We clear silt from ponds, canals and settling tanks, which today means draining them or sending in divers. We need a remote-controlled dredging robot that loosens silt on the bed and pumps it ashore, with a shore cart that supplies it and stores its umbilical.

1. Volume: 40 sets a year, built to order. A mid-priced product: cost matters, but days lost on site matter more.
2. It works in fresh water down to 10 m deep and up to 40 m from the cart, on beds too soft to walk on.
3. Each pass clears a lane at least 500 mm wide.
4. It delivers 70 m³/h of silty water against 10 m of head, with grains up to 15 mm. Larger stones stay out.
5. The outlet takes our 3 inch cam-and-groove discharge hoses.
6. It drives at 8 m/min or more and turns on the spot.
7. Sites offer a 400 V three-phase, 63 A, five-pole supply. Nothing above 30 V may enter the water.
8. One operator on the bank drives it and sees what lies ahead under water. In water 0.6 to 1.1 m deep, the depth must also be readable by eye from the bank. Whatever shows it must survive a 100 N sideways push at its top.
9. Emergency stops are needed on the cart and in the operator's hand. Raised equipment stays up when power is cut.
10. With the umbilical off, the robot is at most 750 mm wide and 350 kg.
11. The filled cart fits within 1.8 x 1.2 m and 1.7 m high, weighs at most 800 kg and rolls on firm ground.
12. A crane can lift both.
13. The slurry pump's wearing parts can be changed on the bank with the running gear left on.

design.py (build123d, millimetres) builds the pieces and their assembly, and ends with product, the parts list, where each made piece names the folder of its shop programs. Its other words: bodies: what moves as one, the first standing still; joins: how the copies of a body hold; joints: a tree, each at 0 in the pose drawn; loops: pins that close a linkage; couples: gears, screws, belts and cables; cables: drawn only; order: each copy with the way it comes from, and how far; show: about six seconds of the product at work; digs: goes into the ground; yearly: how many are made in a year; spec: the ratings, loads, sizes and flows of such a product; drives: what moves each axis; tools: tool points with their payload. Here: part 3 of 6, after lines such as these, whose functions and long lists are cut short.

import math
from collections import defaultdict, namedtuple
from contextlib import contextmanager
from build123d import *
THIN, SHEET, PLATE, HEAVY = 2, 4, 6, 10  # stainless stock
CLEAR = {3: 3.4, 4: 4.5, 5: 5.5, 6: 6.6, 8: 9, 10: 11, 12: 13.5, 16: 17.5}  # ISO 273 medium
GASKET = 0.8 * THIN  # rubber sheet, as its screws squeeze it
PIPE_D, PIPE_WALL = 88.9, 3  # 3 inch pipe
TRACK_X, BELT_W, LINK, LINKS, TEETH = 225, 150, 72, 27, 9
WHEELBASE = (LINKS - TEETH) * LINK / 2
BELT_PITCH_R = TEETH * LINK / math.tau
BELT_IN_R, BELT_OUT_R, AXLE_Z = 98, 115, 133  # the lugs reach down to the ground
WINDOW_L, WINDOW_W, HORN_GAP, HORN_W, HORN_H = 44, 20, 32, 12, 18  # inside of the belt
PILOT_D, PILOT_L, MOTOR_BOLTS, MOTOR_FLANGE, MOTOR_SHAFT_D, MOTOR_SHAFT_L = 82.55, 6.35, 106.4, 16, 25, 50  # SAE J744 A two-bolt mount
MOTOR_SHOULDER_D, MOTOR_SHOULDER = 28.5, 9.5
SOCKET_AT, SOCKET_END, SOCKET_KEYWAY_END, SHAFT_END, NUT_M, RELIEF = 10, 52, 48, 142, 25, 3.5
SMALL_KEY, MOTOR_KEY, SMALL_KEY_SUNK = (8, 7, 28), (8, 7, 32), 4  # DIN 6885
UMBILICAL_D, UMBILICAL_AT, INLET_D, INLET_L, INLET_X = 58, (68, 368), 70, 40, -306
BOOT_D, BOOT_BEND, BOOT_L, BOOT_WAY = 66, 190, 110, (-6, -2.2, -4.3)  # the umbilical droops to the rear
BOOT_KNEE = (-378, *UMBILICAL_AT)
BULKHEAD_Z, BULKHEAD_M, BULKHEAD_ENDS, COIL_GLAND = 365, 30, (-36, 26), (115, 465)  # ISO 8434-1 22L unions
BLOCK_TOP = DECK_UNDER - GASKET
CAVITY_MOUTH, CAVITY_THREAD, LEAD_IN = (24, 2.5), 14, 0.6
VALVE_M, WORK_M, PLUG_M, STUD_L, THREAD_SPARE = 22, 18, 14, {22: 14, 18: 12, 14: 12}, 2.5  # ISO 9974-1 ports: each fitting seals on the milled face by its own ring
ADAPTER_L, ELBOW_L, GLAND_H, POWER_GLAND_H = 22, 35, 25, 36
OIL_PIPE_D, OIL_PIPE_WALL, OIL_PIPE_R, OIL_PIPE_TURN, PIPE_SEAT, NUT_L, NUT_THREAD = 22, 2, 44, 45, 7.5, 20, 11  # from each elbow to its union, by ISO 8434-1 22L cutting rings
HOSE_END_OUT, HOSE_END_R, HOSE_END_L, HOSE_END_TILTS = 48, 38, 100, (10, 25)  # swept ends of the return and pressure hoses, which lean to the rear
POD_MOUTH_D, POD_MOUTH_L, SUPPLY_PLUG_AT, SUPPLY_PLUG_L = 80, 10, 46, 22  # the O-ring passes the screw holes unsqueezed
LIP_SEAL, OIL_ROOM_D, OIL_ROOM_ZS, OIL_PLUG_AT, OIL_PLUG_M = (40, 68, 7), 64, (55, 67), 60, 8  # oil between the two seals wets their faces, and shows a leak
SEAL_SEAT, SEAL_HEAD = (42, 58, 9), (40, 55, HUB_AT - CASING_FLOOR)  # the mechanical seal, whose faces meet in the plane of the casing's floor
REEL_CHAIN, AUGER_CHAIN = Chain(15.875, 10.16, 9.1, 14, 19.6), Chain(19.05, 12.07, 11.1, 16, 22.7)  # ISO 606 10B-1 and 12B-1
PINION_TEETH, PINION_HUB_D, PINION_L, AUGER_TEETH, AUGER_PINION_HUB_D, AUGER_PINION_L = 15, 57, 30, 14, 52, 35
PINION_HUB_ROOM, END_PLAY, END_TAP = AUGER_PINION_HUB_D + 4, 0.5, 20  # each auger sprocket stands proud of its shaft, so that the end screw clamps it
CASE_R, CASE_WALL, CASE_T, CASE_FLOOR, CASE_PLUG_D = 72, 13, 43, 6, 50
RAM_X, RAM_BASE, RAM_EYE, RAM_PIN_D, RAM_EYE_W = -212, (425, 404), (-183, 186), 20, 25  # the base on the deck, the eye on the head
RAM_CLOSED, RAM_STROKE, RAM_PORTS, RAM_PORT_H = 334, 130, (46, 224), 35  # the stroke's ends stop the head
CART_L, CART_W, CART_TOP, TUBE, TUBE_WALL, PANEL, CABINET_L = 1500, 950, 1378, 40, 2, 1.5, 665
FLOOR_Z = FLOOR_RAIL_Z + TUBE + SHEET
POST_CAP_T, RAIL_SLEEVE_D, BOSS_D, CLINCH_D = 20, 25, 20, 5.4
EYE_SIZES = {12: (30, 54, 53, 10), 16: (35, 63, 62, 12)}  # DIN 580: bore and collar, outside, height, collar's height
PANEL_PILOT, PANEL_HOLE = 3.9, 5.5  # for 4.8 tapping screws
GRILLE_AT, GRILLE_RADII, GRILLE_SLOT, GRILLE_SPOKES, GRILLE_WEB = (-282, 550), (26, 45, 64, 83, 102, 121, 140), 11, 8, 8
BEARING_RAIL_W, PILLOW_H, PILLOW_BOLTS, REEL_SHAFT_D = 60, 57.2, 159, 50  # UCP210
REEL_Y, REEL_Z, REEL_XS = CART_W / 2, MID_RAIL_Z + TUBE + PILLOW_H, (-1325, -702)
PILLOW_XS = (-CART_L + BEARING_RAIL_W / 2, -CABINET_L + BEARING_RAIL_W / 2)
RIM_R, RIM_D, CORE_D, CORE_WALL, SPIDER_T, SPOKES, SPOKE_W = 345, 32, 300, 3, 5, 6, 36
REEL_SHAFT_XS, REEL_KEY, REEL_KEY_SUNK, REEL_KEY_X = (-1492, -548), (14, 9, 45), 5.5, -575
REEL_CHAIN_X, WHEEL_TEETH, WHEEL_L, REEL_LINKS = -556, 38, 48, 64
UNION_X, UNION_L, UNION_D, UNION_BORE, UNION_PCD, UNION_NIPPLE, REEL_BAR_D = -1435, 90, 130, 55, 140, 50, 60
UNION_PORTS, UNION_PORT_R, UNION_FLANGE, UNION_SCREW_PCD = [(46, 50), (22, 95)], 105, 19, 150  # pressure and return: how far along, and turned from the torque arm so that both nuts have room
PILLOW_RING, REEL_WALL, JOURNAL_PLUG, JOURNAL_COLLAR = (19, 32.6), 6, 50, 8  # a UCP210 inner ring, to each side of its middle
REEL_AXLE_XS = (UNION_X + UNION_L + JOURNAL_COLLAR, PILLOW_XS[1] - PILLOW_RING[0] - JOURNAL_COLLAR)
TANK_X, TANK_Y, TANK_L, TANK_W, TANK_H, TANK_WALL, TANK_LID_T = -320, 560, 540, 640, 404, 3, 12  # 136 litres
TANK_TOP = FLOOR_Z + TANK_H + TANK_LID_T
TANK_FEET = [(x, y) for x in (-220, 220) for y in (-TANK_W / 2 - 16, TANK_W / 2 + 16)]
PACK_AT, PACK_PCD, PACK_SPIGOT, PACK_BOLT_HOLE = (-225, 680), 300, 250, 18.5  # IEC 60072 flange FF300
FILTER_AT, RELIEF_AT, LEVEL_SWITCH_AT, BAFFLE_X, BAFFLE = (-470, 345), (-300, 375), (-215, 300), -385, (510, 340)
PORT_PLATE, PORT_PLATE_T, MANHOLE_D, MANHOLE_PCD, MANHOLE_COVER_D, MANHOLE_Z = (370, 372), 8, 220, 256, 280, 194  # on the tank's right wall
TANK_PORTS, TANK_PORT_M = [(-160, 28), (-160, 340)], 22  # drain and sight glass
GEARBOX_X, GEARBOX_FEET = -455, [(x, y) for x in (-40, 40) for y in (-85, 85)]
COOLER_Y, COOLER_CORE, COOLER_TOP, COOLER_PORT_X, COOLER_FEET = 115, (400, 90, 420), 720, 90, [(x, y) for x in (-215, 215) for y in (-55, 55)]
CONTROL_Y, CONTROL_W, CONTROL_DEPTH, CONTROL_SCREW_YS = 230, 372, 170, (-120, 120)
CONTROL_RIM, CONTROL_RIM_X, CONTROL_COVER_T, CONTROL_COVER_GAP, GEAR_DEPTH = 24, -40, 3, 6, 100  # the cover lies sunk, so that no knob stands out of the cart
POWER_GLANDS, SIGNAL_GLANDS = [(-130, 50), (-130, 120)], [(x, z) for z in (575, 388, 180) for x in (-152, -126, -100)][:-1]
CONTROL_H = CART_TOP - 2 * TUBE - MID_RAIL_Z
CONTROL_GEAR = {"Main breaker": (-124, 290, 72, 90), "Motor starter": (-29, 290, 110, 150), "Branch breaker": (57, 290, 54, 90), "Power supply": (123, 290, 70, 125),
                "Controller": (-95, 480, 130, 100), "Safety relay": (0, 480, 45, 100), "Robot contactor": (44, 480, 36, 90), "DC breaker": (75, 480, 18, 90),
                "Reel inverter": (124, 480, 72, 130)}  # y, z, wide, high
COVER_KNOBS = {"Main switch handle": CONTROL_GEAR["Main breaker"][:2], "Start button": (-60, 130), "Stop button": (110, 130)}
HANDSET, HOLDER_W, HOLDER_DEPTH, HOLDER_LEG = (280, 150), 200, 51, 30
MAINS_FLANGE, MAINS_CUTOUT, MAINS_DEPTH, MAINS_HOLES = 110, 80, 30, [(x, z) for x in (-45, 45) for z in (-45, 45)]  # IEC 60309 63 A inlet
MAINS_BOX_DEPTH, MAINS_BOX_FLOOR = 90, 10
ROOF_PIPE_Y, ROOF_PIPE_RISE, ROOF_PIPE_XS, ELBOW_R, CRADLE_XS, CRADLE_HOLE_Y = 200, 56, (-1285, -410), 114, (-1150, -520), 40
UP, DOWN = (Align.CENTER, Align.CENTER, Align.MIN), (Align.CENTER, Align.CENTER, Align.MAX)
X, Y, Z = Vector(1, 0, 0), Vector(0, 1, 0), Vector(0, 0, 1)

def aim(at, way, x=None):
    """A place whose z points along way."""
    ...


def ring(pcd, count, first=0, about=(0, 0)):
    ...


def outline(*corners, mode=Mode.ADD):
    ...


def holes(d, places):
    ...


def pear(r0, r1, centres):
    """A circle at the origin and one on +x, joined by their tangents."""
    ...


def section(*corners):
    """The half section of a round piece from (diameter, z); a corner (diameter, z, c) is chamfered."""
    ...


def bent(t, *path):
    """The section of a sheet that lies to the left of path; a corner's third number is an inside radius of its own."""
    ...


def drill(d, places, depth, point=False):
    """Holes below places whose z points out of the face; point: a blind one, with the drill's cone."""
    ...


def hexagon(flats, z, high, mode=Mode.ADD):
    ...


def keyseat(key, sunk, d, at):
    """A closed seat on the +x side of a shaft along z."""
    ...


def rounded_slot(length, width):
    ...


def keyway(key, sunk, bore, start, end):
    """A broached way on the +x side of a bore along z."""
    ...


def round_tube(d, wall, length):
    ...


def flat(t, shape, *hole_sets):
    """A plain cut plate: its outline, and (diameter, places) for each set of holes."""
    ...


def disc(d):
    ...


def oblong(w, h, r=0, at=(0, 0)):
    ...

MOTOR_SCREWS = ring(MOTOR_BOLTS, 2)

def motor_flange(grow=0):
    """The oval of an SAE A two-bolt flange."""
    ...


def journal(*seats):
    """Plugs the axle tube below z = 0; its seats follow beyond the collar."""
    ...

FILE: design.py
def make_union_journal():
    union, bearing = UNION_BORE - 0.04, REEL_SHAFT_D - 0.02  # h7 for the pillow block
    shoulder, end = (REEL_AXLE_XS[0] - x for x in (PILLOW_XS[0] + PILLOW_RING[1], REEL_SHAFT_XS[0]))
    with BuildPart() as stub:
        revolve(journal((union, JOURNAL_COLLAR), (union, shoulder, 0.5), (bearing, shoulder), (bearing, end, 1.5), (0, end)), Axis.Z)
    return stub.part


def make_sprocket_journal():
    bearing, end = REEL_SHAFT_D - 0.02, REEL_SHAFT_XS[1] - REEL_AXLE_XS[1]
    with BuildPart() as stub:
        revolve(journal((bearing, JOURNAL_COLLAR), (bearing, end, 1.5), (0, end)), Axis.Z)
        keyseat(REEL_KEY, REEL_KEY_SUNK, REEL_SHAFT_D, REEL_KEY_X - REEL_AXLE_XS[1])
    return stub.part


def make_tank_trough():
    with BuildPart() as trough:
        with BuildSketch(Plane.XZ):
            add(bent(TANK_WALL, (-TANK_L / 2, TANK_H), (-TANK_L / 2, 0), (TANK_L / 2, 0), (TANK_L / 2, TANK_H)))
        extrude(amount=TANK_W / 2 - TANK_WALL, both=True)
        drill(MANHOLE_D + 6, [aim((TANK_L / 2, 0, MANHOLE_Z), X)], TANK_WALL)
        drill(TANK_PORT_M + 6, [aim((TANK_L / 2, *p), X) for p in TANK_PORTS], TANK_WALL)
    return trough.part


def make_tank_end():
    with BuildPart() as end:
        with BuildSketch(Plane.YZ):
            add(bent(TANK_WALL, (TANK_W / 2 - TANK_WALL, TANK_H), (TANK_W / 2 - TANK_WALL, 0), (TANK_W / 2 + 28, 0)))
        extrude(amount=TANK_L / 2, both=True)
        drill(CLEAR[8], [(x, y, TANK_WALL) for x, y in TANK_FEET if y > 0], TANK_WALL)
    return end.part


def make_tank_baffle():
    """Sends the returning oil round the tank's far end before the pump draws it again."""
    long, high = BAFFLE
    return flat(TANK_WALL, oblong(long, high, at=(TANK_WALL - TANK_W / 2 + long / 2, TANK_WALL + high / 2)))


MANHOLE_SCREWS = ring(MANHOLE_PCD, 12, 15, (0, MANHOLE_Z))


def make_port_plate():
    """Its manhole lets the tank be cleaned, and a hand reach the strainer and both ends of the pump's hose."""
    return flat(PORT_PLATE_T, oblong(*PORT_PLATE, 6, (0, MANHOLE_Z)), (MANHOLE_D, [(0, MANHOLE_Z)]), (8, MANHOLE_SCREWS), (TANK_PORT_M, TANK_PORTS))


def make_manhole_gasket():
    return flat(THIN, disc(MANHOLE_COVER_D).translate((0, MANHOLE_Z, 0)), (MANHOLE_D, [(0, MANHOLE_Z)]), (CLEAR[8], MANHOLE_SCREWS))


def make_manhole_cover():
    return flat(SHEET, disc(MANHOLE_COVER_D).translate((0, MANHOLE_Z, 0)), (CLEAR[8], MANHOLE_SCREWS))


def chain_centres(chain, big, small, links):
    """The distance between two sprockets at which a chain of so many links fits."""
    r0, r1, centres = pitch_radius(chain, big), pitch_radius(chain, small), links * chain.pitch / 4
    for _ in range(20):
        a = math.asin((r0 - r1) / centres)
        centres = (links - big * (0.5 + a / math.pi) - small * (0.5 - a / math.pi)) * chain.pitch / 2 / math.cos(a)
    return centres


def pitch_radius(chain, teeth):
    return chain.pitch / 2 / math.sin(math.pi / teeth)


GEARBOX_Y = REEL_Y + chain_centres(REEL_CHAIN, WHEEL_TEETH, PINION_TEETH, REEL_LINKS)
GEARBOX_SCREWS = [(GEARBOX_X + x, GEARBOX_Y + y) for x, y in GEARBOX_FEET]
PACK_SCREWS = ring(PACK_PCD, 4, 45, PACK_AT)
LID_UNIT_SCREWS = [(at[0] + x, at[1]) for at in (FILTER_AT, RELIEF_AT) for x in (-58, 58)]


def make_tank_lid():
    return flat(TANK_LID_T, oblong(TANK_L + 12, TANK_W + 12, 6, (TANK_X, TANK_Y)), (PACK_SPIGOT + 0.5, [PACK_AT]), (90, [FILTER_AT]), (40, [RELIEF_AT]),
                (TANK_PORT_M, [LEVEL_SWITCH_AT]), (16, PACK_SCREWS), (8, GEARBOX_SCREWS + LID_UNIT_SCREWS))


def gear_screws():
    return [(y, z + end * (high / 2 + 8)) for y, z, _, high in CONTROL_GEAR.values() for end in (-1, 1)]


def make_control_box():
    """Floor, back and top; its mouth lies at x = 0."""
    with BuildPart() as box:
        with BuildSketch(Plane.XZ):
            add(bent(THIN, (0, CONTROL_H), (-CONTROL_DEPTH, CONTROL_H), (-CONTROL_DEPTH, 0), (0, 0)))
        extrude(amount=CONTROL_W / 2, both=True)
        drill(PANEL_HOLE, [(-TUBE / 2, y, z) for y in CONTROL_SCREW_YS for z in (THIN, CONTROL_H)], THIN)
        drill(CLINCH_D, [aim((THIN - CONTROL_DEPTH, y, z), X) for y, z in gear_screws()], THIN)
    return box.part


def control_box_side(*hole_sets):
    return flat(THIN, oblong(CONTROL_DEPTH, CONTROL_H, 3, (-CONTROL_DEPTH / 2, CONTROL_H / 2)), *hole_sets)


def make_control_box_side():
    return control_box_side()


def make_gland_plate():
    return control_box_side((40.4, POWER_GLANDS), (16.3, SIGNAL_GLANDS))


CONTROL_INSIDE = (CONTROL_W, CONTROL_H - 2 * THIN)
CONTROL_COVER_X = CONTROL_RIM_X + GASKET + CONTROL_COVER_T


def control_outline(inset, r):
    return oblong(*[size - 2 * inset for size in CONTROL_INSIDE], r, (0, CONTROL_H / 2))


def control_cover_screws():
    wide, high = [size - CONTROL_RIM - CONTROL_COVER_GAP for size in CONTROL_INSIDE]
    return [(wide * (i / 3 - 0.5), CONTROL_H / 2 + high * (k / 5 - 0.5)) for i in range(4) for k in range(6) if i in (0, 3) or k in (0, 5)]


def make_control_box_rim():
    return flat(PLATE, control_outline(0, 0) - control_outline(CONTROL_RIM, 6), (6, control_cover_screws()))


def make_control_box_gasket():
    return flat(THIN, control_outline(CONTROL_COVER_GAP, 6) - control_outline(CONTROL_RIM, 6), (CLEAR[6], control_cover_screws()))


def make_control_box_cover():
    return flat(CONTROL_COVER_T, control_outline(CONTROL_COVER_GAP, 6), (CLEAR[6], control_cover_screws()), (22.3, COVER_KNOBS.values()))


# ---------------------------------------------------------------- Bought parts

SCREW_HEADS = {  # across, high, key
    "ISO4762": {3: (5.5, 3, 2.5), 4: (7, 4, 3), 6: (10, 6, 5), 8: (13, 8, 6), 10: (16, 10, 8), 12: (18, 12, 10), 16: (24, 16, 14)},
    "ISO7380": {4: (7.6, 2.2, 2.5), 6: (10.5, 3.3, 4), 8: (14, 4.4, 5)},
    "ISO4017": {8: (13, 5.3, 0), 10: (16, 6.4, 0), 12: (18, 7.5, 0), 16: (24, 10, 0)},
    "ISO10642": {8: (17.92, 4.96, 5)},
}


def barrel(d, start, end, at=Location(), mode=Mode.ADD):
    with Locations(at * Pos(0, 0, start)):
        Cylinder(d / 2, end - start, align=UP, mode=mode)


def block(x0, x1, y0, y1, z0, z1, mode=Mode.ADD):
    with Locations((x0, y0, z0)):
        Box(x1 - x0, y1 - y0, z1 - z0, align=Align.MIN, mode=mode)

def turned(*corners):
    with BuildPart() as part:
        revolve(section(*corners), Axis.Z)
    return part.part


def make_screw(standard, m, length):
    across, high, key = SCREW_HEADS[standard][m]
    head = {"ISO4762": [(m, 0), (across, 0), (across, high, high / 10), (0, high)],
            "ISO7380": [(m, 0), (across, 0), (across, 0.15 * high), (0.82 * across, 0.62 * high), (0.5 * across, high), (0, high)],
            "ISO4017": [(m, 0), (0, 0)], "ISO10642": [(m, -high), (across, 0), (0, 0)]}[standard]
    with BuildPart() as screw:
        revolve(section((0, -length), (m, -length, 0.4), *head), Axis.Z)
        if key:
            hexagon(key, 0.45 * high - high * (standard == "ISO10642"), high, Mode.SUBTRACT)
        else:
            hexagon(across, 0, high)
    return screw.part


def make_tapping_screw(length):
    with BuildPart() as screw:
        revolve(section((0, -length), (1, -length), (4.8, 3.84 - length), (4.8, 0), (9.1, 0), (9.1, 2.3), (6.1, 4), (0, 4)), Axis.Z)
        with Locations((0, 0, 4)):
            for turn in (0, 90):
                Box(4.6, 1, 4, rotation=(0, 0, turn), mode=Mode.SUBTRACT)
    return screw.part


def make_set_screw(m, length):
    with BuildPart() as screw:
        revolve(section((0, -length), (m, -length, 0.6), (m, 0), (0, 0)), Axis.Z)
        hexagon(m / 2, -m / 2, m, Mode.SUBTRACT)
    return screw.part


def make_nut(m, flats, high):
    with BuildPart() as nut:
        hexagon(flats, 0, high)
        barrel(m, 0, high, mode=Mode.SUBTRACT)
    return nut.part


def make_lock_nut(m):
    flats, high, top = {6: (10, 5.2, 7), 8: (13, 6.8, 9.2), 10: (16, 8.4, 11.4)}[m]
    with BuildPart() as nut:
        hexagon(flats, 0, high)
        revolve(section((0, high), (0.94 * flats, high), (0.94 * flats, top, 0.07 * flats), (0, top)), Axis.Z)
        barrel(m, 0, top, mode=Mode.SUBTRACT)
    return nut.part


def make_band_clamp(d, wide):
    """Along z from 0; its bolt lies across +y."""
    with BuildPart() as clamp:
        add(make_ring(d, d + 1.6, wide))
        block(-12, 12, d / 2 + 0.2, d / 2 + 10, wide / 2 - 5, wide / 2 + 5)
        barrel(6, -22, 18, aim((0, d / 2 + 6, wide / 2), X))
    return clamp.part


UMBILICAL_END, BOOT_END = Vector(INLET_X + INLET_L, *UMBILICAL_AT), Vector(BOOT_KNEE) + Vector(BOOT_WAY).normalized() * BOOT_L


def make_umbilical_boot():
    with BuildPart() as boot:
        with BuildLine():
            FilletPolyline(UMBILICAL_END, BOOT_KNEE, BOOT_END, radius=BOOT_BEND)
        with BuildSketch(Plane(UMBILICAL_END, z_dir=-X)):
            Circle(BOOT_D / 2)
            Circle(UMBILICAL_D / 2, mode=Mode.SUBTRACT)
        sweep()
    return boot.part


def make_ring(bore, d, high):
    return round_tube(d, (d - bore) / 2, high)


def make_shaft_nut():
    with BuildPart() as nut:
        revolve(section((NUT_M, 0), (38, 0, 0.5), (38, 7, 1), (NUT_M, 7)), Axis.Z)
        with PolarLocations(19, 4):
            Box(4, 5, 14, mode=Mode.SUBTRACT)
    return nut.part


def make_key(wide, high, length):
    with BuildPart() as key:
        extrude(rounded_slot(length, wide), high, dir=Z)
    return key.part


def make_o_ring(bore, cord):
    with BuildPart() as seal:
        Torus((bore + cord) / 2, cord / 2)
    return seal.part


def make_bearing_ring(sizes, outer):
    bore, d, wide = sizes
    race = bore + 0.32 * (d - bore)
    return make_ring(race + 0.6, d, wide) if outer else make_ring(bore, race, wide)


def make_face_seal(sizes, in_bore):
    """Each ring grips by its rubber: one in a bore, the other on a shaft or nose."""
    bore, d, wide = sizes
    return make_ring(bore + 2, d + round(d / 44, 1), wide) if in_bore else make_ring(bore - round(bore / 43, 1), d - 2, wide)


def make_lip_seal():
    """Its open side, and the oil, lie toward +z."""
    bore, d, wide = LIP_SEAL
    return turned((bore + 3, 0), (d + 0.3, 0), (d + 0.3, wide, 0.7), (d - 6, wide), (d - 6, 2), (bore + 6, 2), (bore + 5, wide - 0.5), (bore + 3, wide - 0.5), (bore - 0.4, 0.7 * wide), (bore + 3, 2))


def make_seal_seat():
    """A carbide ring in a rubber cup, which grips its bore."""
    bore, d, wide = SEAL_SEAT
    return make_ring(bore, d + 0.5, wide)


def make_seal_head():
    """Its rubber grips the shaft, and its wave spring presses its nose on the seat; the spring is not drawn."""
    bore, d, wide = SEAL_HEAD
    return turned((bore + 3, 0), (bore + 9, 0), (bore + 9, 2), (d, 2), (d, wide, 1), (bore - 0.5, wide), (bore - 0.5, 6), (bore + 3, 6))


def belt_place(s):
    """The place at s along the belt from its rearmost point, downward first; its x points outward and y along."""
    arc = math.pi * BELT_PITCH_R
    lap, s = divmod(s + arc / 2, arc + WHEELBASE)
    half = Pos(WHEELBASE / 2, 0) * Rot(0, 0, 180 * lap) * Pos(-WHEELBASE / 2, 0)
    return half * Rot(0, 0, 90 + math.degrees(min(s, arc) / BELT_PITCH_R)) * Pos(0, max(s - arc, 0))


def make_track_belt():
    """Drawn about the sprocket's axis, with the idler on +x."""
    with BuildPart() as link:
        for side in (-1, 1):
            with BuildSketch(Plane.YZ.offset(BELT_OUT_R - 8)):  # an angled lug
                outline(*[(y, side * z) for y, z in ((-15, 13), (27, 13), (27, 30), (11, 38), (11, BELT_W / 2), (-15, BELT_W / 2))])
            extrude(amount=AXLE_Z - BELT_OUT_R + 8)
            with BuildSketch(Plane.XY.offset(side * (HORN_GAP + HORN_W) / 2)):  # a guide horn
                outline((BELT_IN_R + 3, -13), (BELT_IN_R + 3, 13), (BELT_IN_R - HORN_H, 6), (BELT_IN_R - HORN_H, -6))
            extrude(amount=HORN_W / 2, both=True)
    with BuildPart() as belt:
        with BuildSketch():
            with Locations((WHEELBASE / 2, 0)):
                SlotCenterToCenter(WHEELBASE, 2 * BELT_OUT_R)
                SlotCenterToCenter(WHEELBASE, 2 * BELT_IN_R, mode=Mode.SUBTRACT)
        extrude(amount=BELT_W / 2, both=True)
        with Locations(*[belt_place(LINK * k) * Pos(BELT_PITCH_R, 0) for k in range(LINKS)]):
            Box(40, WINDOW_L, WINDOW_W, mode=Mode.SUBTRACT)
        with Locations(*[belt_place(LINK * (k + 0.5)) for k in range(LINKS)]):
            add(link.part)
        with BuildSketch():
            with Locations((WHEELBASE / 2, 0)):
                SlotCenterToCenter(WHEELBASE, 2 * AXLE_Z)
        extrude(amount=BELT_W, both=True, mode=Mode.INTERSECT)
    return belt.part


ORBITAL_PORTS = [(x, 70, -45) for x in (-16, 16)]
GEAR_MOTOR_PORTS = [(x, 28, -100) for x in (-58, 58)]


def oil_motor(length, gear):
    """Its flange's face lies at z = 0; the pilot and the shaft point along +z."""
    with BuildPart() as case:
        extrude(motor_flange(), MOTOR_FLANGE, dir=-Z)
        drill(CLEAR[12], [(*p, 0) for p in MOTOR_SCREWS], MOTOR_FLANGE)
        barrel(PILOT_D, 0, PILOT_L)
        if gear:
            block(-42, 42, -35, 65, -length, -MOTOR_FLANGE)  # the second gear lies beside the shaft's
            _, y, z = GEAR_MOTOR_PORTS[0]
            barrel(22, GEAR_MOTOR_PORTS[0][0], GEAR_MOTOR_PORTS[1][0], aim((0, y, z), X))
        else:
            barrel(84, -70, -MOTOR_FLANGE)
            barrel(92, 8 - length, -70)
            with Locations(*[(*p, -length) for p in ring(68, 7)]):
                Cylinder(7, 8, align=UP)
            block(-31, 31, 0, 48, -64, -26)
            for x, y, z in ORBITAL_PORTS:
                barrel(20, 48, y, aim((x, 0, z), Y))
        barrel(30.1, -60, -8, mode=Mode.SUBTRACT)
        barrel(MOTOR_SHOULDER_D + 0.1, -8, PILOT_L, mode=Mode.SUBTRACT)
    return case.part


def make_travel_motor():
    return oil_motor(138, False)


def make_auger_motor():
    return oil_motor(126, False)


def make_pump_motor():
    return oil_motor(120, True)


def make_motor_shaft():
    wide, high, length = MOTOR_KEY
    with BuildPart() as shaft:
        revolve(section((0, -59.9), (30, -59.9), (30, -8.1), (MOTOR_SHOULDER_D, -8.1), (MOTOR_SHOULDER_D, MOTOR_SHOULDER), (MOTOR_SHAFT_D - 0.02, MOTOR_SHOULDER), (MOTOR_SHAFT_D - 0.02, MOTOR_SHAFT_L, 1), (0, MOTOR_SHAFT_L)), Axis.Z)
        with Locations(aim((MOTOR_SHAFT_D / 2 - SMALL_KEY_SUNK, 0, MOTOR_SHAFT_L - 6.5 - length / 2), X, Z)):
            add(make_key(wide - 0.02, high, length))
        drill(8, [(0, 0, MOTOR_SHAFT_L)], END_TAP)
    return shaft.part


def make_chain_sprocket(chain, teeth, bore, hub_d, length, key, sunk, screw=0):
    """The teeth lie about z = 0 with a gap on +x; the hub points along +z."""
    r, size = pitch_radius(chain, teeth), chain.roller / REEL_CHAIN.roller
    with BuildPart() as sprocket:
        with BuildSketch():
            Circle(r + 3.4 * size)
            with PolarLocations(r, teeth):
                Circle(chain.roller / 2 + 0.1, mode=Mode.SUBTRACT)
                outline(*[(x * size, y * size) for x, y in ((-2, -4.7), (5, -7.4), (5, 7.4), (-2, 4.7))], mode=Mode.SUBTRACT)
        extrude(amount=chain.tooth / 2, both=True)
        end = length - chain.tooth / 2
        barrel(hub_d, 0, end)
        barrel(bore, -chain.tooth / 2, end, mode=Mode.SUBTRACT)
        keyway(key, sunk, bore, -chain.tooth / 2, end)
        if screw:
            drill(screw, [aim((0, hub_d / 2, end - 10), Y)], hub_d / 2)
    return sprocket.part


def make_chain(chain, big, small, links):
    """Round a sprocket at the origin and one on +x; a roller lies on -x. The side plates are drawn as two bands."""
    r0, r1, centres = pitch_radius(chain, big), pitch_radius(chain, small), chain_centres(chain, big, small, links)
    with BuildPart() as loop:
        with BuildSketch(Plane.XY.offset(chain.tooth / 2 + 0.3), Plane.XY.offset(-chain.tooth / 2 - 3.8)):
            add(pear(r0 + chain.plate / 2, r1 + chain.plate / 2, centres))
            add(pear(r0 - chain.plate / 2, r1 - chain.plate / 2, centres), mode=Mode.SUBTRACT)
        extrude(amount=3.5)
        with Locations(*chain_pins(chain, big, small, links)):
            Cylinder(chain.roller / 2, chain.tooth + 1)
            Cylinder(2.5, chain.pin)
    return loop.part


def chain_pins(chain, big, small, links):
    r0, r1, centres = pitch_radius(chain, big), pitch_radius(chain, small), chain_centres(chain, big, small, links)
    a = math.asin((r0 - r1) / centres)
    wrap, run, pins = big * (0.25 + a / math.tau), centres * math.cos(a) / chain.pitch, []
    for k in range(links):
        s, side = min(k, links - k), 1 if 2 * k <= links else -1
        if s <= wrap:
            x, y = -r0 * math.cos(s * math.tau / big), r0 * math.sin(s * math.tau / big)
        elif s <= wrap + run:
            x, y = r0 * math.sin(a) + (s - wrap) * chain.pitch * math.cos(a), r0 * math.cos(a) - (s - wrap) * chain.pitch * math.sin(a)
        else:
            x, y = centres + r1 * math.cos((links / 2 - s) * math.tau / small), r1 * math.sin((links / 2 - s) * math.tau / small)
        pins.append((x, side * y))
    return pins


def ram_eye(x, way):
    barrel(40, -RAM_EYE_W / 2, RAM_EYE_W / 2, aim((x, 0, 0), Y))
    block(x + min(way * 25, 0), x + max(way * 25, 0), -RAM_EYE_W / 2, RAM_EYE_W / 2, -16, 16)
    barrel(RAM_PIN_D, -RAM_EYE_W / 2, RAM_EYE_W / 2, aim((x, 0, 0), Y), Mode.SUBTRACT)


def make_ram_barrel():
    along, front = aim((0, 0, 0), X), RAM_CLOSED - 36
    with BuildPart() as ram:
        barrel(50, 24, front, along)
        for x in RAM_PORTS:
            barrel(21, 0, RAM_PORT_H, Pos(x, 0))
        barrel(40, 42, front - 65, along, Mode.SUBTRACT)
        barrel(25.1, 42, front, along, Mode.SUBTRACT)
        ram_eye(0, 1)
    return ram.part


def make_ram_rod():
    along = aim((0, 0, 0), X)
    with BuildPart() as rod:
        barrel(39.9, 42, RAM_CLOSED - 101 - RAM_STROKE, along)  # piston and stop tube
        barrel(25, 74, RAM_CLOSED - 22, along)
        ram_eye(RAM_CLOSED, -1)
    return rod.part


def make_cartridge_valve(steps, coils):
    """Its body steps down as its cavity does; the coils stand on its stem."""
    nose, thread_end = [], THREAD_SPARE - CAVITY_THREAD
    for (d, _, end), top in zip(steps, [thread_end] + [1 - end for _, _, end in steps]):
        nose += [(d - 0.04, top), (d - 0.04, (3 if d == steps[-1][0] else 1) - end)]
    stem = [corner for z in range(14, 14 + 46 * coils, 46) for corner in ((20, z), (32, z, 1), (32, z + 44, 1), (20, z + 44))]
    with BuildPart() as valve:
        revolve(section((0, nose[-1][1]), *nose[::-1], (VALVE_M, thread_end), (VALVE_M, 0), (20, 0), *stem, (20, stem[-1][1] + 8, 1), (0, stem[-1][1] + 8)), Axis.Z)
        hexagon(27, 0, 12)
    return valve.part


def make_port_adapter():
    """Screwed in along -z."""
    with BuildPart() as fitting:
        barrel(WORK_M, -STUD_L[WORK_M], 0)
        hexagon(24, 0, 8)
        barrel(WORK_M - 2, 8, ADAPTER_L)
        barrel(WORK_M - 7, -STUD_L[WORK_M], ADAPTER_L, mode=Mode.SUBTRACT)
    return fitting.part


def make_supply_elbow():
    """Its stud is screwed in along -z, by a hexagon that stands above the deck's screws; its body swivels, and its outlet points along +x."""
    high = BULKHEAD_Z - BLOCK_TOP
    with BuildPart() as elbow:
        barrel(VALVE_M, -STUD_L[VALVE_M], 0)
        hexagon(27, 0, 26)
        barrel(26, 26, high + 14)
        for d, start, mode in ((24, 0, Mode.ADD), (BULKHEAD_M, ELBOW_L - NUT_THREAD - 3, Mode.ADD), (17, 0, Mode.SUBTRACT), (OIL_PIPE_D + 0.1, ELBOW_L - PIPE_SEAT, Mode.SUBTRACT)):
            barrel(d, start, ELBOW_L, aim((0, 0, high), X), mode)
        barrel(15, -STUD_L[VALVE_M], high, mode=Mode.SUBTRACT)
    return elbow.part


def make_pipe_nut():
    """The fitting's end lies at z = 0; the cutting ring is drawn as part of the nut."""
    with BuildPart() as nut:
        hexagon(36, -NUT_THREAD, NUT_L)
        barrel(BULKHEAD_M, -NUT_THREAD, 0, mode=Mode.SUBTRACT)
        barrel(OIL_PIPE_D, 0, NUT_L, mode=Mode.SUBTRACT)
    return nut.part


def make_hose_end():
    """The union's end lies at z = 0; the hose leaves its ferrule along +x."""
    with BuildPart() as end:
        with BuildLine():
            FilletPolyline((0, 0, 0), (0, 0, HOSE_END_OUT), (HOSE_END_R + 6, 0, HOSE_END_OUT), radius=HOSE_END_R)
        with BuildSketch():
            Circle(OIL_PIPE_D / 2 + 0.5)
            Circle(OIL_PIPE_D / 2 - OIL_PIPE_WALL, mode=Mode.SUBTRACT)
        sweep()
        add(make_pipe_nut())
        with Locations(aim((HOSE_END_R + 6, 0, HOSE_END_OUT), X)):
            add(make_ring(OIL_PIPE_D - 2 * OIL_PIPE_WALL, 33, HOSE_END_L - HOSE_END_R - 6))
    return end.part


def make_gallery_plug():
    with BuildPart() as plug:
        revolve(section((0, -STUD_L[PLUG_M]), (PLUG_M, -STUD_L[PLUG_M]), (PLUG_M, 0), (19, 0), (19, 4, 0.5), (0, 4)), Axis.Z)
        hexagon(6, -3, 7, Mode.SUBTRACT)
    return plug.part


def make_bulkhead_union():
    """The wall lies below z = 0."""
    inside, outside = BULKHEAD_ENDS
    with BuildPart() as union:
        barrel(BULKHEAD_M, inside, outside)
        hexagon(36, 0, 10)
        barrel(19, inside, outside, mode=Mode.SUBTRACT)
        barrel(OIL_PIPE_D + 0.1, inside, inside + PIPE_SEAT, mode=Mode.SUBTRACT)
    return union.part


def make_supply_socket():
    with BuildPart() as socket:
        revolve(section((0, -8), (16, -8), (16, 24, 1), (0, 24)), Axis.Z)
        hexagon(19, 0, 8)
    return socket.part


def make_supply_plug():
    """Moulded on the umbilical's cable, which leaves along +x; a ring locks it on the socket."""
    with BuildPart() as plug:
        revolve(section((16, 10), (22, 10, 1), (22, 30, 1), (17, 30), (17, SUPPLY_PLUG_AT + 8, 3), (0, SUPPLY_PLUG_AT + 8), (0, 24), (16, 24)), Axis.Z)
        barrel(13, 0, SUPPLY_PLUG_L, aim((0, 0, SUPPLY_PLUG_AT), X))
    return plug.part


def make_gland(m, flats, thread, high, bore):
    with BuildPart() as gland:
        revolve(section((bore, -thread), (m, -thread), (m, 0.4 * high), (flats - 1, 0.4 * high), (flats - 1, high, 2), (bore, high)), Axis.Z)
        for z, thick in ((0, 0.2 * high), (0.35 * high, 0.4 * high)):
            hexagon(flats, z, thick)
        barrel(bore, -thread, high, mode=Mode.SUBTRACT)
    return gland.part


def make_lamp_body(d, length):
    """Stands on z = 0 and shines along +y."""
    with BuildPart() as lamp:
        with Locations(aim((0, -length / 2, d / 2 + 5), Y)):
            add(turned((0, 0), (0.8 * d, 0, 4), (0.8 * d, 0.3 * length), (d, 0.55 * length), (d, length, 2), (0.7 * d, length), (0.7 * d, length - 8), (0, length - 8)))
        barrel(28, 0, 0.2 * d + 5)
        drill(8, [aim((0, 0, 0), -Z)], 14)
    return lamp.part


def make_lamp_lens(d, length, leds):
    with BuildPart() as lens:
        face = aim((0, length / 2 - 8, d / 2 + 5), Y)
        barrel(0.7 * d, 0, 4, face)
        if leds:
            drill(0.16 * d, [face * Pos(*p, 4) for p in led_places(d)], 2)
    return lens.part


def led_places(d):
    return [(0, 0), *ring(0.46 * d, 6, 30)]


def make_lamp_optic(d):
    return turned((0, 0), (0.16 * d, 0), (0.16 * d, 2), (0.1 * d, 4), (0, 4))


def make_sonar_probe():
    with BuildPart() as probe:
        revolve(section((0, 0), (26, 0), (26, 190), (28, 190), (28, 215, 2), (0, 215)), Axis.Z)
        drill(8, [aim((0, 0, 0), -Z)], 14)
    return probe.part


def make_eye_bolt(m, shank):
    bore, outside, high, collar = EYE_SIZES[m]
    with BuildPart() as eye:
        revolve(section((0, -shank), (m, -shank, 1), (m, 0), (bore, 0), (bore, collar - 4), (bore - 10, collar), (0, collar)), Axis.Z)
        with Locations(aim((0, 0, high - outside / 2), Y)):
            Torus((outside + bore) / 4, (outside - bore) / 4)
        block(-30, 30, -30, 30, -5, 0, Mode.SUBTRACT)
        barrel(m, -6, 0)
    return eye.part


def make_case_plug():
    with BuildPart() as plug:
        revolve(section((0, 4), (CASE_PLUG_D + 5, 4, 1), (CASE_PLUG_D + 5, 0), (CASE_PLUG_D, 0), (CASE_PLUG_D, -12), (CASE_PLUG_D - 10, -12), (CASE_PLUG_D - 10, -4), (0, -4)), Axis.Z)
        hexagon(10, 0, 4, Mode.SUBTRACT)
    return plug.part


def make_union_stator():
    """Along z; its torque arm points along -y."""
    with BuildPart() as stator:
        revolve(section((80.1, 0), (UNION_D, 0, 2), (UNION_D, UNION_L - 20, 2), (80.1, UNION_L - 20), (80.1, 40.1), (90.1, 40.1), (90.1, 29.9), (80.1, 29.9)), Axis.Z)
        block(-16, 16, -PILLOW_H - 34, -50, -5, 1)
        drill(CLEAR[8], [(0, -PILLOW_H - TUBE / 2, 1)], 6)
        for z, turn in UNION_PORTS:
            barrel(BULKHEAD_M, 55, UNION_PORT_R, Rot(0, 0, -turn) * aim((0, 0, z), -Y))
    return stator.part


def make_union_rotor():
    flange_at = UNION_L - UNION_FLANGE
    with BuildPart() as rotor:
        revolve(section((UNION_BORE, 1), (80, 1), (80, 30), (90, 30), (90, 40), (80, 40), (80, flange_at), (UNION_PCD + 30, flange_at), (UNION_PCD + 30, UNION_L, 1), (UNION_BORE, UNION_L)), Axis.Z)
        drill(CLEAR[8], [(*p, UNION_L) for p in ring(UNION_SCREW_PCD, 3, 60)], UNION_FLANGE)
        for p in ring(UNION_PCD, 3):  # two nipples and the cable's gland reach into the reel's core
            barrel(24, UNION_L, UNION_L + UNION_NIPPLE, Pos(*p))
    return rotor.part


def make_umbilical_coil():
    """Three layers of turns on the reel's core."""
    r, pitch = UMBILICAL_D / 2, UMBILICAL_D - 1
    layers = [(CORE_D / 2 + r + 0.86 * pitch * k, [r + 4 + pitch * (n + k / 2) for n in turns]) for k, turns in enumerate((range(10), range(10), range(9)))]
    with BuildPart() as coil:
        with BuildSketch(Plane.XZ):
            for radius, zs in layers:
                with Locations(*[(radius + 0.1, z) for z in zs]):
                    Circle(r)
                outline((CORE_D / 2, zs[0]), (radius, zs[0]), (radius, zs[-1]), (CORE_D / 2, zs[-1]))
        revolve(axis=Axis.Z)
    return coil.part


GEARBOX_H = REEL_Z - TANK_TOP
GEARBOX_AXIS = aim((0, 0, GEARBOX_H), -X, Y)
ENCODER_D, ENCODER_L = 58, 28  # on the output shaft's free end, beyond the clutch


def make_reel_gearmotor():
    with BuildPart() as unit:
        with BuildSketch():
            Rectangle(104, 208)
            with Locations(*GEARBOX_FEET):  # slots, to tighten the chain
                SlotCenterToCenter(10, CLEAR[8], rotation=90, mode=Mode.SUBTRACT)
        extrude(amount=10)
        block(-50, 50, -44, 44, 10, GEARBOX_H + 70)
        barrel(124, -50, 50, GEARBOX_AXIS)
        with Locations((0, 0, GEARBOX_H + 70)):
            add(turned((0, 0), (80, 0), (80, 50), (150, 70), (150, 290), (156, 290), (156, 370, 12), (0, 370)))
        block(-112, -60, -40, 40, GEARBOX_H + 180, GEARBOX_H + 270)
        barrel(ENCODER_D, -50 - ENCODER_L, -50, GEARBOX_AXIS)
        barrel(40.1, -30, 40, GEARBOX_AXIS, Mode.SUBTRACT)
        barrel(MOTOR_SHAFT_D + 0.1, 40, 50, GEARBOX_AXIS, Mode.SUBTRACT)
    return unit.part


def make_gearmotor_shaft():
    wide, high, length = SMALL_KEY
    end = GEARBOX_X - REEL_CHAIN_X + REEL_CHAIN.tooth / 2
    with BuildPart() as shaft:
        revolve(section((0, -29.9), (40, -29.9), (40, 39.9), (MOTOR_SHAFT_D - 0.02, 39.9), (MOTOR_SHAFT_D - 0.02, end, 1), (0, end)), Axis.Z)
        with Locations(aim((MOTOR_SHAFT_D / 2 - SMALL_KEY_SUNK, 0, end - PINION_L / 2), X, Z)):
            add(make_key(wide - 0.02, high, length))
    return shaft.part


def make_pack_motor():
    with BuildPart() as motor:
        revolve(section((0, 0), (350, 0), (350, 16), (250, 16), (250, 70), (264, 80), (264, 480), (272, 480), (272, 600, 20), (0, 600)), Axis.Z)
        drill(PACK_BOLT_HOLE, [(*p, 16) for p in ring(PACK_PCD, 4, 45)], 16)
        with Locations((0, 0, 280)):
            with PolarLocations(138, 8, 22.5):
                Box(24, 6, 380)
        block(-70, 70, -195, -120, 300, 440)
    return motor.part


def make_pack_pump():
    with BuildPart() as pump:
        revolve(section((0, 0), (PACK_SPIGOT, 0), (PACK_SPIGOT, -20), (140, -150), (0, -150)), Axis.Z)
        block(-52, 52, -44, 44, -280, -150)
        barrel(70, -380, -280)  # suction strainer
    return pump.part


def make_lid_unit(d, below, wide, high):
    """A tank-top filter or relief valve: a flange with two holes, a head with a port toward -y, and a bowl or pipe below."""
    with BuildPart() as unit:
        with BuildSketch():
            SlotCenterToCenter(116 - wide + 24, wide)
            holes(CLEAR[8], [(-58, 0), (58, 0)])
        extrude(amount=10)
        barrel(wide - 8, 10, high)
        barrel(d, -below, 0)
        barrel(30, -wide / 2 - 15, 0, aim((0, 0, 40), Y))
    return unit.part


def make_oil_cooler():
    """Its fan's shroud reaches the front panel, so that all its air leaves by the grille."""
    (wide, deep, high), top, fan = COOLER_CORE, COOLER_TOP - FLOOR_Z, aim((0, 0, GRILLE_AT[1] - FLOOR_Z), -Y)
    with BuildPart() as cooler:
        block(-wide / 2, wide / 2, -deep / 2, deep / 2, top - high, top)
        barrel(2 * GRILLE_RADII[-1] + 20, deep / 2, COOLER_Y - 1, fan)
        barrel(2 * GRILLE_RADII[-1] + 16, COOLER_Y - 12, COOLER_Y, fan, Mode.SUBTRACT)
        for s in (-1, 1):
            block(s * (wide / 2 - 4) - 34, s * (wide / 2 - 4) + 34, -70, 70, 0, SHEET)
            block(s * (wide / 2 - 20) - 18, s * (wide / 2 - 20) + 18, -20, 20, SHEET, top - high)
            barrel(30, top, top + 25, Pos(s * COOLER_PORT_X, 0))
        drill(CLEAR[8], [(*p, SHEET) for p in COOLER_FEET], SHEET)
    return cooler.part


def make_tank_fitting(d, high, stem=0):
    """Screwed in along -z: a plug, a sight glass, or a switch with its stem."""
    with BuildPart() as fitting:
        barrel(TANK_PORT_M, -12, 0)
        hexagon(27, 0, 8)
        if high:
            barrel(d, 8, high)
        if stem:
            barrel(12, -stem, -12)
    return fitting.part


def make_clinch_nut():
    return turned((4, -0.9), (CLINCH_D, -0.9), (CLINCH_D, 0), (7.9, 0), (7.9, 2), (4, 2))


def make_earth_stud():
    return turned((0, 0), (8, 0), (8, 1), (6, 1), (6, 13, 0.6), (0, 13))


def make_earth_tag():
    with BuildPart() as tag:
        with BuildSketch():
            add(pear(6, 2.5, 11))
            Circle(3.2, mode=Mode.SUBTRACT)
        extrude(amount=1)
        barrel(6.8, 11, 22, aim((0, 0, 3.5), X))
    return tag.part


def make_control_gear(name):
    _, _, wide, high = CONTROL_GEAR[name]
    with BuildPart() as unit:
        block(-wide / 2, wide / 2, -high / 2 - 14, high / 2 + 14, 0, 3)
        block(-wide / 2, wide / 2, -high / 2, high / 2, 3, 70)
        block(-wide / 2, wide / 2, 18 - high / 2, high / 2 - 18, 70, GEAR_DEPTH)
        drill(CLEAR[4], [(0, end * (high / 2 + 8), 3) for end in (-1, 1)], 3)
    return unit.part


def make_stop_button():
    return turned((0, -47), (22, -47), (22, 0), (29.5, 0), (29.5, 11), (20, 11), (20, 20), (40, 20), (40, 39, 5), (0, 39))


def make_start_button():
    return turned((0, -47), (22, -47), (22, 0), (29.5, 0), (29.5, 12, 1), (22, 12), (22, 14, 0.5), (0, 14))


def make_main_switch_handle():
    """Its shaft reaches the main breaker, and holds the cover shut while that is on."""
    with BuildPart() as handle:
        barrel(8, THIN + GEAR_DEPTH - CONTROL_DEPTH - CONTROL_COVER_X, -12)
        revolve(section((0, -12), (22, -12), (22, 0), (66, 0), (66, 12, 2), (0, 12)), Axis.Z)
        block(-7, 7, -30, 30, 12, 32)
    return handle.part


def make_mains_inlet():
    with BuildPart() as inlet:
        extrude(oblong(MAINS_FLANGE, MAINS_FLANGE, 8), PLATE, dir=Z)
        revolve(section((0, -MAINS_DEPTH), (MAINS_CUTOUT - 2, -MAINS_DEPTH), (MAINS_CUTOUT - 2, 70), (69.5, 70), (69.5, 12), (0, 12)), Axis.Z)
        drill(CLEAR[6], [(*p, PLATE) for p in MAINS_HOLES], PLATE)
    return inlet.part


def make_inlet_box():
    """Shuts in the inlet's terminals; its sealed rim lies at z = 0, and the cord's gland screws into its floor."""
    with BuildPart() as box:
        extrude(oblong(MAINS_FLANGE, MAINS_FLANGE, 8), MAINS_BOX_DEPTH, dir=Z)
        barrel(MAINS_FLANGE - 8, 0, MAINS_BOX_DEPTH - MAINS_BOX_FLOOR, mode=Mode.SUBTRACT)
        barrel(40, 0, MAINS_BOX_DEPTH, mode=Mode.SUBTRACT)
        drill(6, [aim((*p, 0), -Z) for p in MAINS_HOLES], 14)
    return box.part


def make_aerial():
    return turned((0, -14), (16, -14), (16, 0), (50, 0), (50, 22, 6), (0, 22))


def make_handset():
    """Its magnet lies below z = 0: a screen between two levers, and a stop button."""
    with BuildPart() as handset:
        extrude(oblong(*HANDSET, 25), 40, dir=Z)
        block(-77, 77, -30, 58, 38, 40, Mode.SUBTRACT)
        for x in (-108, 108):
            barrel(36, 40, 48, Pos(x, 0))
            barrel(12, 48, 75, Pos(x, 0))
        barrel(30, 40, 62, Pos(0, -52))
    return handset.part


def make_pipe_elbow():
    with BuildPart() as elbow:
        with BuildSketch(Plane.XZ):
            with Locations((ELBOW_R, 0)):
                Circle(PIPE_D / 2)
                Circle(PIPE_D / 2 - PIPE_WALL, mode=Mode.SUBTRACT)
        revolve(axis=Axis.Z, revolution_arc=90)
    return elbow.part


# ---------------------------------------------------------------- Catalogue units

TAPER_ROLLER_BEARING_BORE = 35  # bore
TAPER_ROLLER_BEARING_OD = 72  # outside diameter
TAPER_ROLLER_BEARING_T = 18.25  # width in all, back to back
TAPER_ROLLER_BEARING_B = 17  # width of the inner ring
TAPER_ROLLER_BEARING_CW = 15  # width of the outer ring
TAPER_ROLLER_BEARING_RI = 1.5  # inner ring: corner radius at the back, smallest
TAPER_ROLLER_BEARING_RO = 1.5  # outer ring: corner radius at the back, smallest
TAPER_ROLLER_BEARING_ROLLER = 8.7  # roller diameter, middle
TAPER_ROLLER_BEARING_N = 17  # rollers
TAPER_ROLLER_BEARING_ANGLE = 13.856  # outer raceway from the axis
TAPER_ROLLER_BEARING_LEAN = 11.931  # roller axis from the shaft's axis
TAPER_ROLLER_BEARING_APEX = -117.359  # height where the cones meet
TAPER_ROLLER_BEARING_S = 129.395  # from there to the roller's middle


def make_taper_roller_bearing_outer_ring():
    slope = math.tan(math.radians(TAPER_ROLLER_BEARING_ANGLE))
    with BuildPart() as ring:
        Cylinder(TAPER_ROLLER_BEARING_OD / 2, TAPER_ROLLER_BEARING_CW, align=(Align.CENTER, Align.CENTER, Align.MIN))
        fillet(ring.edges().filter_by(GeomType.CIRCLE).sort_by(Axis.Z)[0], TAPER_ROLLER_BEARING_RO)
        Cone(0.04 - TAPER_ROLLER_BEARING_APEX * slope, 0.04 + (TAPER_ROLLER_BEARING_CW - TAPER_ROLLER_BEARING_APEX) * slope, TAPER_ROLLER_BEARING_CW, align=(Align.CENTER, Align.CENTER, Align.MIN), mode=Mode.SUBTRACT)
    return ring.part


def make_taper_roller_bearing_inner_ring():
    half = math.radians(TAPER_ROLLER_BEARING_ANGLE - TAPER_ROLLER_BEARING_LEAN)  # the roller's own taper
    slope = math.tan(math.radians(TAPER_ROLLER_BEARING_LEAN) - half)
    long = 0.68 * TAPER_ROLLER_BEARING_B
    low, high = TAPER_ROLLER_BEARING_T - 0.87 * TAPER_ROLLER_BEARING_B, TAPER_ROLLER_BEARING_T - 0.19 * TAPER_ROLLER_BEARING_B  # the raceway lies between two ribs
    r_low, r_high = (low - TAPER_ROLLER_BEARING_APEX) * slope + 0.05, (high - TAPER_ROLLER_BEARING_APEX) * slope + 0.05
    cage = (TAPER_ROLLER_BEARING_BORE + TAPER_ROLLER_BEARING_OD) / 4 + 0.2 * TAPER_ROLLER_BEARING_ROLLER
    flare = 0.41 * TAPER_ROLLER_BEARING_B * math.tan(math.radians(TAPER_ROLLER_BEARING_LEAN))
    with BuildPart() as ring:
        with Locations((0, 0, (low + high) / 2)):
            Cone(cage - flare, cage + flare, 0.82 * TAPER_ROLLER_BEARING_B)
            Cone(cage - flare - 0.12 * TAPER_ROLLER_BEARING_ROLLER, cage + flare - 0.12 * TAPER_ROLLER_BEARING_ROLLER, 0.82 * TAPER_ROLLER_BEARING_B, mode=Mode.SUBTRACT)
        with Locations(*[Rot(0, 0, 360 * k / TAPER_ROLLER_BEARING_N) * Pos(0, 0, TAPER_ROLLER_BEARING_APEX) * Rot(0, TAPER_ROLLER_BEARING_LEAN, 0) * Pos(0, 0, TAPER_ROLLER_BEARING_S) for k in range(TAPER_ROLLER_BEARING_N)]):
            Cone((TAPER_ROLLER_BEARING_S - long / 2) * math.tan(half), (TAPER_ROLLER_BEARING_S + long / 2) * math.tan(half), long)
        with BuildSketch(Plane.XZ):
            Polygon((TAPER_ROLLER_BEARING_BORE / 2, TAPER_ROLLER_BEARING_T - TAPER_ROLLER_BEARING_B), (r_low + 0.12 * TAPER_ROLLER_BEARING_ROLLER, TAPER_ROLLER_BEARING_T - TAPER_ROLLER_BEARING_B), (r_low + 0.12 * TAPER_ROLLER_BEARING_ROLLER, low), (r_low, low), (r_high, high),
                    (r_high + 0.35 * TAPER_ROLLER_BEARING_ROLLER, high), (r_high + 0.35 * TAPER_ROLLER_BEARING_ROLLER, TAPER_ROLLER_BEARING_T), (TAPER_ROLLER_BEARING_BORE / 2, TAPER_ROLLER_BEARING_T), align=None)
        revolve(axis=Axis.Z)
        fillet(ring.edges().filter_by(GeomType.CIRCLE).group_by(Axis.Z)[-1].sort_by(SortBy.RADIUS)[0], TAPER_ROLLER_BEARING_RI)
    return ring.part


FLANGED_BUSH_BORE = 25  # shaft diameter
FLANGED_BUSH_OD = 28  # housing bore
FLANGED_BUSH_L = 21.5  # length in all, flange included
FLANGED_BUSH_FLANGE = 35  # flange diameter
FLANGED_BUSH_T = 1.5  # flange thickness
FLANGED_BUSH_CH = 1.2  # length of the lead-in outside


def make_flanged_bush_bush():
    with BuildPart() as bush:
        with Locations((0, 0, FLANGED_BUSH_T - FLANGED_BUSH_L)):
            Cylinder(FLANGED_BUSH_OD / 2, FLANGED_BUSH_L, align=(Align.CENTER, Align.CENTER, Align.MIN))
        chamfer(bush.edges().filter_by(GeomType.CIRCLE).sort_by(Axis.Z)[0], FLANGED_BUSH_CH, FLANGED_BUSH_CH * math.tan(math.radians(30)), reference=bush.faces().filter_by(GeomType.CYLINDER)[0])
        Cylinder(FLANGED_BUSH_FLANGE / 2, FLANGED_BUSH_T, align=(Align.CENTER, Align.CENTER, Align.MIN))
        Cylinder(FLANGED_BUSH_BORE / 2, 3 * FLANGED_BUSH_L, mode=Mode.SUBTRACT)
        rims = bush.edges().filter_by(GeomType.CIRCLE)
        chamfer(rims.group_by(Axis.Z)[-1].sort_by(SortBy.RADIUS)[0], 0.3 * FLANGED_BUSH_T)
        fillet(rims.group_by(Axis.Z)[-1].sort_by(SortBy.RADIUS)[-1], 0.2 * FLANGED_BUSH_T)
    return bush.part


SWIVEL_CASTOR_BRAKE_D = 100  # wheel diameter
SWIVEL_CASTOR_BRAKE_W = 32  # tread width
SWIVEL_CASTOR_BRAKE_H = 128  # total height, floor to plate top
SWIVEL_CASTOR_BRAKE_PL = 100  # plate length
SWIVEL_CASTOR_BRAKE_PW = 85  # plate width
SWIVEL_CASTOR_BRAKE_PT = 3  # plate thickness
SWIVEL_CASTOR_BRAKE_HX = 80  # bolt holes apart, along the plate's length
SWIVEL_CASTOR_BRAKE_HY = 60  # bolt holes apart, along its width
SWIVEL_CASTOR_BRAKE_HOLE = 9  # bolt hole
SWIVEL_CASTOR_BRAKE_OFF = 38  # axle behind the swivel axis
SWIVEL_CASTOR_BRAKE_HUB = 44  # hub length, between the fork's legs
SWIVEL_CASTOR_BRAKE_AXLE = 10  # axle bolt
SWIVEL_CASTOR_BRAKE_T = 4  # fork sheet thickness
SWIVEL_CASTOR_BRAKE_RACE = 64  # diameter of the swivel bearing

SWIVEL_CASTOR_BRAKE_RH = 10  # height of the swivel bearing


def make_swivel_castor_brake_plate():
    with BuildPart() as plate:
        with Locations((0, 0, -SWIVEL_CASTOR_BRAKE_PT / 2)):
            Box(SWIVEL_CASTOR_BRAKE_PL, SWIVEL_CASTOR_BRAKE_PW, SWIVEL_CASTOR_BRAKE_PT)
        fillet(plate.edges().filter_by(Axis.Z), 2.5 * SWIVEL_CASTOR_BRAKE_PT)
        with GridLocations(SWIVEL_CASTOR_BRAKE_HX, SWIVEL_CASTOR_BRAKE_HY, 2, 2):
            Hole(SWIVEL_CASTOR_BRAKE_HOLE / 2)
        with Locations((0, 0, -SWIVEL_CASTOR_BRAKE_PT)):  # upper ball race
            Cone(0.36 * SWIVEL_CASTOR_BRAKE_RACE, 0.46 * SWIVEL_CASTOR_BRAKE_RACE, 0.45 * SWIVEL_CASTOR_BRAKE_RH, rotation=(180, 0, 0), align=(Align.CENTER, Align.CENTER, Align.MIN))
        floor = SWIVEL_CASTOR_BRAKE_PT + SWIVEL_CASTOR_BRAKE_RH + SWIVEL_CASTOR_BRAKE_T
        with Locations((0, 0, -floor / 2 - 0.2)):  # king pin, riveted under the fork
            Cylinder(SWIVEL_CASTOR_BRAKE_AXLE / 2 + 1, floor + 0.4 - SWIVEL_CASTOR_BRAKE_PT)
        with Locations((0, 0, -floor - 0.2)):
            Cone(0.8 * SWIVEL_CASTOR_BRAKE_AXLE + 1, 0.6 * SWIVEL_CASTOR_BRAKE_AXLE, 0.3 * SWIVEL_CASTOR_BRAKE_AXLE, rotation=(180, 0, 0), align=(Align.CENTER, Align.CENTER, Align.MIN))
        Cylinder(0.8 * SWIVEL_CASTOR_BRAKE_AXLE, SWIVEL_CASTOR_BRAKE_PT, mode=Mode.SUBTRACT)  # the pin's head lies sunk in the plate
    return plate.part


def make_swivel_castor_brake_fork():
    top, axle = -SWIVEL_CASTOR_BRAKE_PT - SWIVEL_CASTOR_BRAKE_RH, SWIVEL_CASTOR_BRAKE_D / 2 - SWIVEL_CASTOR_BRAKE_H
    with BuildPart() as fork:
        with BuildSketch(Plane.YZ):  # bent sheet: a crown and two legs
            with Locations((0, top - SWIVEL_CASTOR_BRAKE_H)):
                RectangleRounded(SWIVEL_CASTOR_BRAKE_HUB + 2 * SWIVEL_CASTOR_BRAKE_T, 2 * SWIVEL_CASTOR_BRAKE_H, 2.5 * SWIVEL_CASTOR_BRAKE_T)
                RectangleRounded(SWIVEL_CASTOR_BRAKE_HUB, 2 * SWIVEL_CASTOR_BRAKE_H - 2 * SWIVEL_CASTOR_BRAKE_T, 1.5 * SWIVEL_CASTOR_BRAKE_T, mode=Mode.SUBTRACT)
        extrude(amount=2 * SWIVEL_CASTOR_BRAKE_D, both=True)
        with BuildSketch(Plane.XZ):  # outline from the side
            with Locations((-SWIVEL_CASTOR_BRAKE_OFF, axle)):
                Circle(1.3 * SWIVEL_CASTOR_BRAKE_AXLE)
            with Locations((0, top - SWIVEL_CASTOR_BRAKE_RH / 2)):
                Rectangle(SWIVEL_CASTOR_BRAKE_RACE, SWIVEL_CASTOR_BRAKE_RH)
            with Locations((-SWIVEL_CASTOR_BRAKE_OFF - 0.2 * SWIVEL_CASTOR_BRAKE_D, axle + 0.49 * SWIVEL_CASTOR_BRAKE_D + 6)):
                Circle(5)
            make_hull()
        extrude(amount=SWIVEL_CASTOR_BRAKE_D, both=True, mode=Mode.INTERSECT)
        with Locations((-SWIVEL_CASTOR_BRAKE_RACE / 2 - SWIVEL_CASTOR_BRAKE_D, 0, top)):  # the crown is open above the pedal
            Box(2 * SWIVEL_CASTOR_BRAKE_D, SWIVEL_CASTOR_BRAKE_HUB, 6 * SWIVEL_CASTOR_BRAKE_T, mode=Mode.SUBTRACT)
        with Locations((0, 0, top)):  # lower ball race
            Cone(SWIVEL_CASTOR_BRAKE_RACE / 2, 0.46 * SWIVEL_CASTOR_BRAKE_RACE, 0.5 * SWIVEL_CASTOR_BRAKE_RH, align=(Align.CENTER, Align.CENTER, Align.MIN))
        with Locations((0, 0, top)):
            Cylinder(SWIVEL_CASTOR_BRAKE_AXLE / 2 + 1.1, 3 * SWIVEL_CASTOR_BRAKE_RH, mode=Mode.SUBTRACT)
        with Locations(Location((-SWIVEL_CASTOR_BRAKE_OFF, 0, axle), (90, 0, 0))):
            Cylinder(SWIVEL_CASTOR_BRAKE_AXLE / 2, SWIVEL_CASTOR_BRAKE_HUB + 2 * SWIVEL_CASTOR_BRAKE_T + 1.6 * SWIVEL_CASTOR_BRAKE_AXLE)
        for side in (-1, 1):  # bolt head and nut
            with BuildSketch(Plane((-SWIVEL_CASTOR_BRAKE_OFF, side * (SWIVEL_CASTOR_BRAKE_HUB / 2 + SWIVEL_CASTOR_BRAKE_T), axle), (1, 0, 0), (0, side, 0))):
                RegularPolygon(0.8 * SWIVEL_CASTOR_BRAKE_AXLE, 6, major_radius=False)
            extrude(amount=0.65 * SWIVEL_CASTOR_BRAKE_AXLE)
        with Locations(Location((-SWIVEL_CASTOR_BRAKE_OFF - 0.2 * SWIVEL_CASTOR_BRAKE_D, 0, axle + 0.49 * SWIVEL_CASTOR_BRAKE_D + 6), (90, 0, 0))):
            Cylinder(2.5, SWIVEL_CASTOR_BRAKE_HUB + 2 * SWIVEL_CASTOR_BRAKE_T + 2)  # the pedal's rivet
    return fork.part


def make_swivel_castor_brake_wheel():
    with BuildPart() as wheel:
        with Locations(Location((-SWIVEL_CASTOR_BRAKE_OFF, 0, SWIVEL_CASTOR_BRAKE_D / 2 - SWIVEL_CASTOR_BRAKE_H), (90, 0, 0))):
            Cylinder(SWIVEL_CASTOR_BRAKE_D / 2, SWIVEL_CASTOR_BRAKE_W)
        fillet(wheel.edges().filter_by(GeomType.CIRCLE), 0.16 * SWIVEL_CASTOR_BRAKE_W)
        for side in (-1, 1):
            with Locations(Location((-SWIVEL_CASTOR_BRAKE_OFF, side * SWIVEL_CASTOR_BRAKE_W / 2, SWIVEL_CASTOR_BRAKE_D / 2 - SWIVEL_CASTOR_BRAKE_H), (90, 0, 0))):
                Cylinder(0.38 * SWIVEL_CASTOR_BRAKE_D, 0.06 * SWIVEL_CASTOR_BRAKE_W, mode=Mode.SUBTRACT)  # the rim lies in from the tread
                Cylinder(0.33 * SWIVEL_CASTOR_BRAKE_D, 0.6 * SWIVEL_CASTOR_BRAKE_W, mode=Mode.SUBTRACT)
        with Locations(Location((-SWIVEL_CASTOR_BRAKE_OFF, 0, SWIVEL_CASTOR_BRAKE_D / 2 - SWIVEL_CASTOR_BRAKE_H), (90, 0, 0))):
            Cylinder(0.9 * SWIVEL_CASTOR_BRAKE_AXLE + 2, SWIVEL_CASTOR_BRAKE_HUB - 0.4)
            Cylinder(SWIVEL_CASTOR_BRAKE_AXLE / 2 + 0.1, 2 * SWIVEL_CASTOR_BRAKE_HUB, mode=Mode.SUBTRACT)
    return wheel.part


def make_swivel_castor_brake_pedal():
    x, z = -SWIVEL_CASTOR_BRAKE_OFF - 0.2 * SWIVEL_CASTOR_BRAKE_D, 0.99 * SWIVEL_CASTOR_BRAKE_D - SWIVEL_CASTOR_BRAKE_H + 6  # its rivet in the fork
    tip = -SWIVEL_CASTOR_BRAKE_OFF - SWIVEL_CASTOR_BRAKE_D / 2 - 22.7
    with BuildPart() as pedal:
        with BuildSketch(Plane.XZ):
            with Locations((x, z)):
                Circle(4)
            with Locations((x - 0.18 * SWIVEL_CASTOR_BRAKE_D, z - 2)):
                Circle(1.3)
            make_hull()
        extrude(amount=SWIVEL_CASTOR_BRAKE_HUB / 2 - 0.4, both=True)
        with BuildSketch(Plane.XZ):  # tread plate for the foot
            with Locations((x - 0.18 * SWIVEL_CASTOR_BRAKE_D, z - 2), (tip, z - 0.1 * SWIVEL_CASTOR_BRAKE_D)):
                Circle(1.3)
            make_hull()
        extrude(amount=SWIVEL_CASTOR_BRAKE_HUB / 2 - 0.4, both=True)
        with Locations(Location((x, 0, z), (90, 0, 0))):
            Cylinder(2.6, 2 * SWIVEL_CASTOR_BRAKE_HUB, mode=Mode.SUBTRACT)
    return pedal.part


PILLOW_BLOCK_H = 57.2  # shaft height
PILLOW_BLOCK_L = 206  # length of the foot
PILLOW_BLOCK_A = 60  # width of the foot
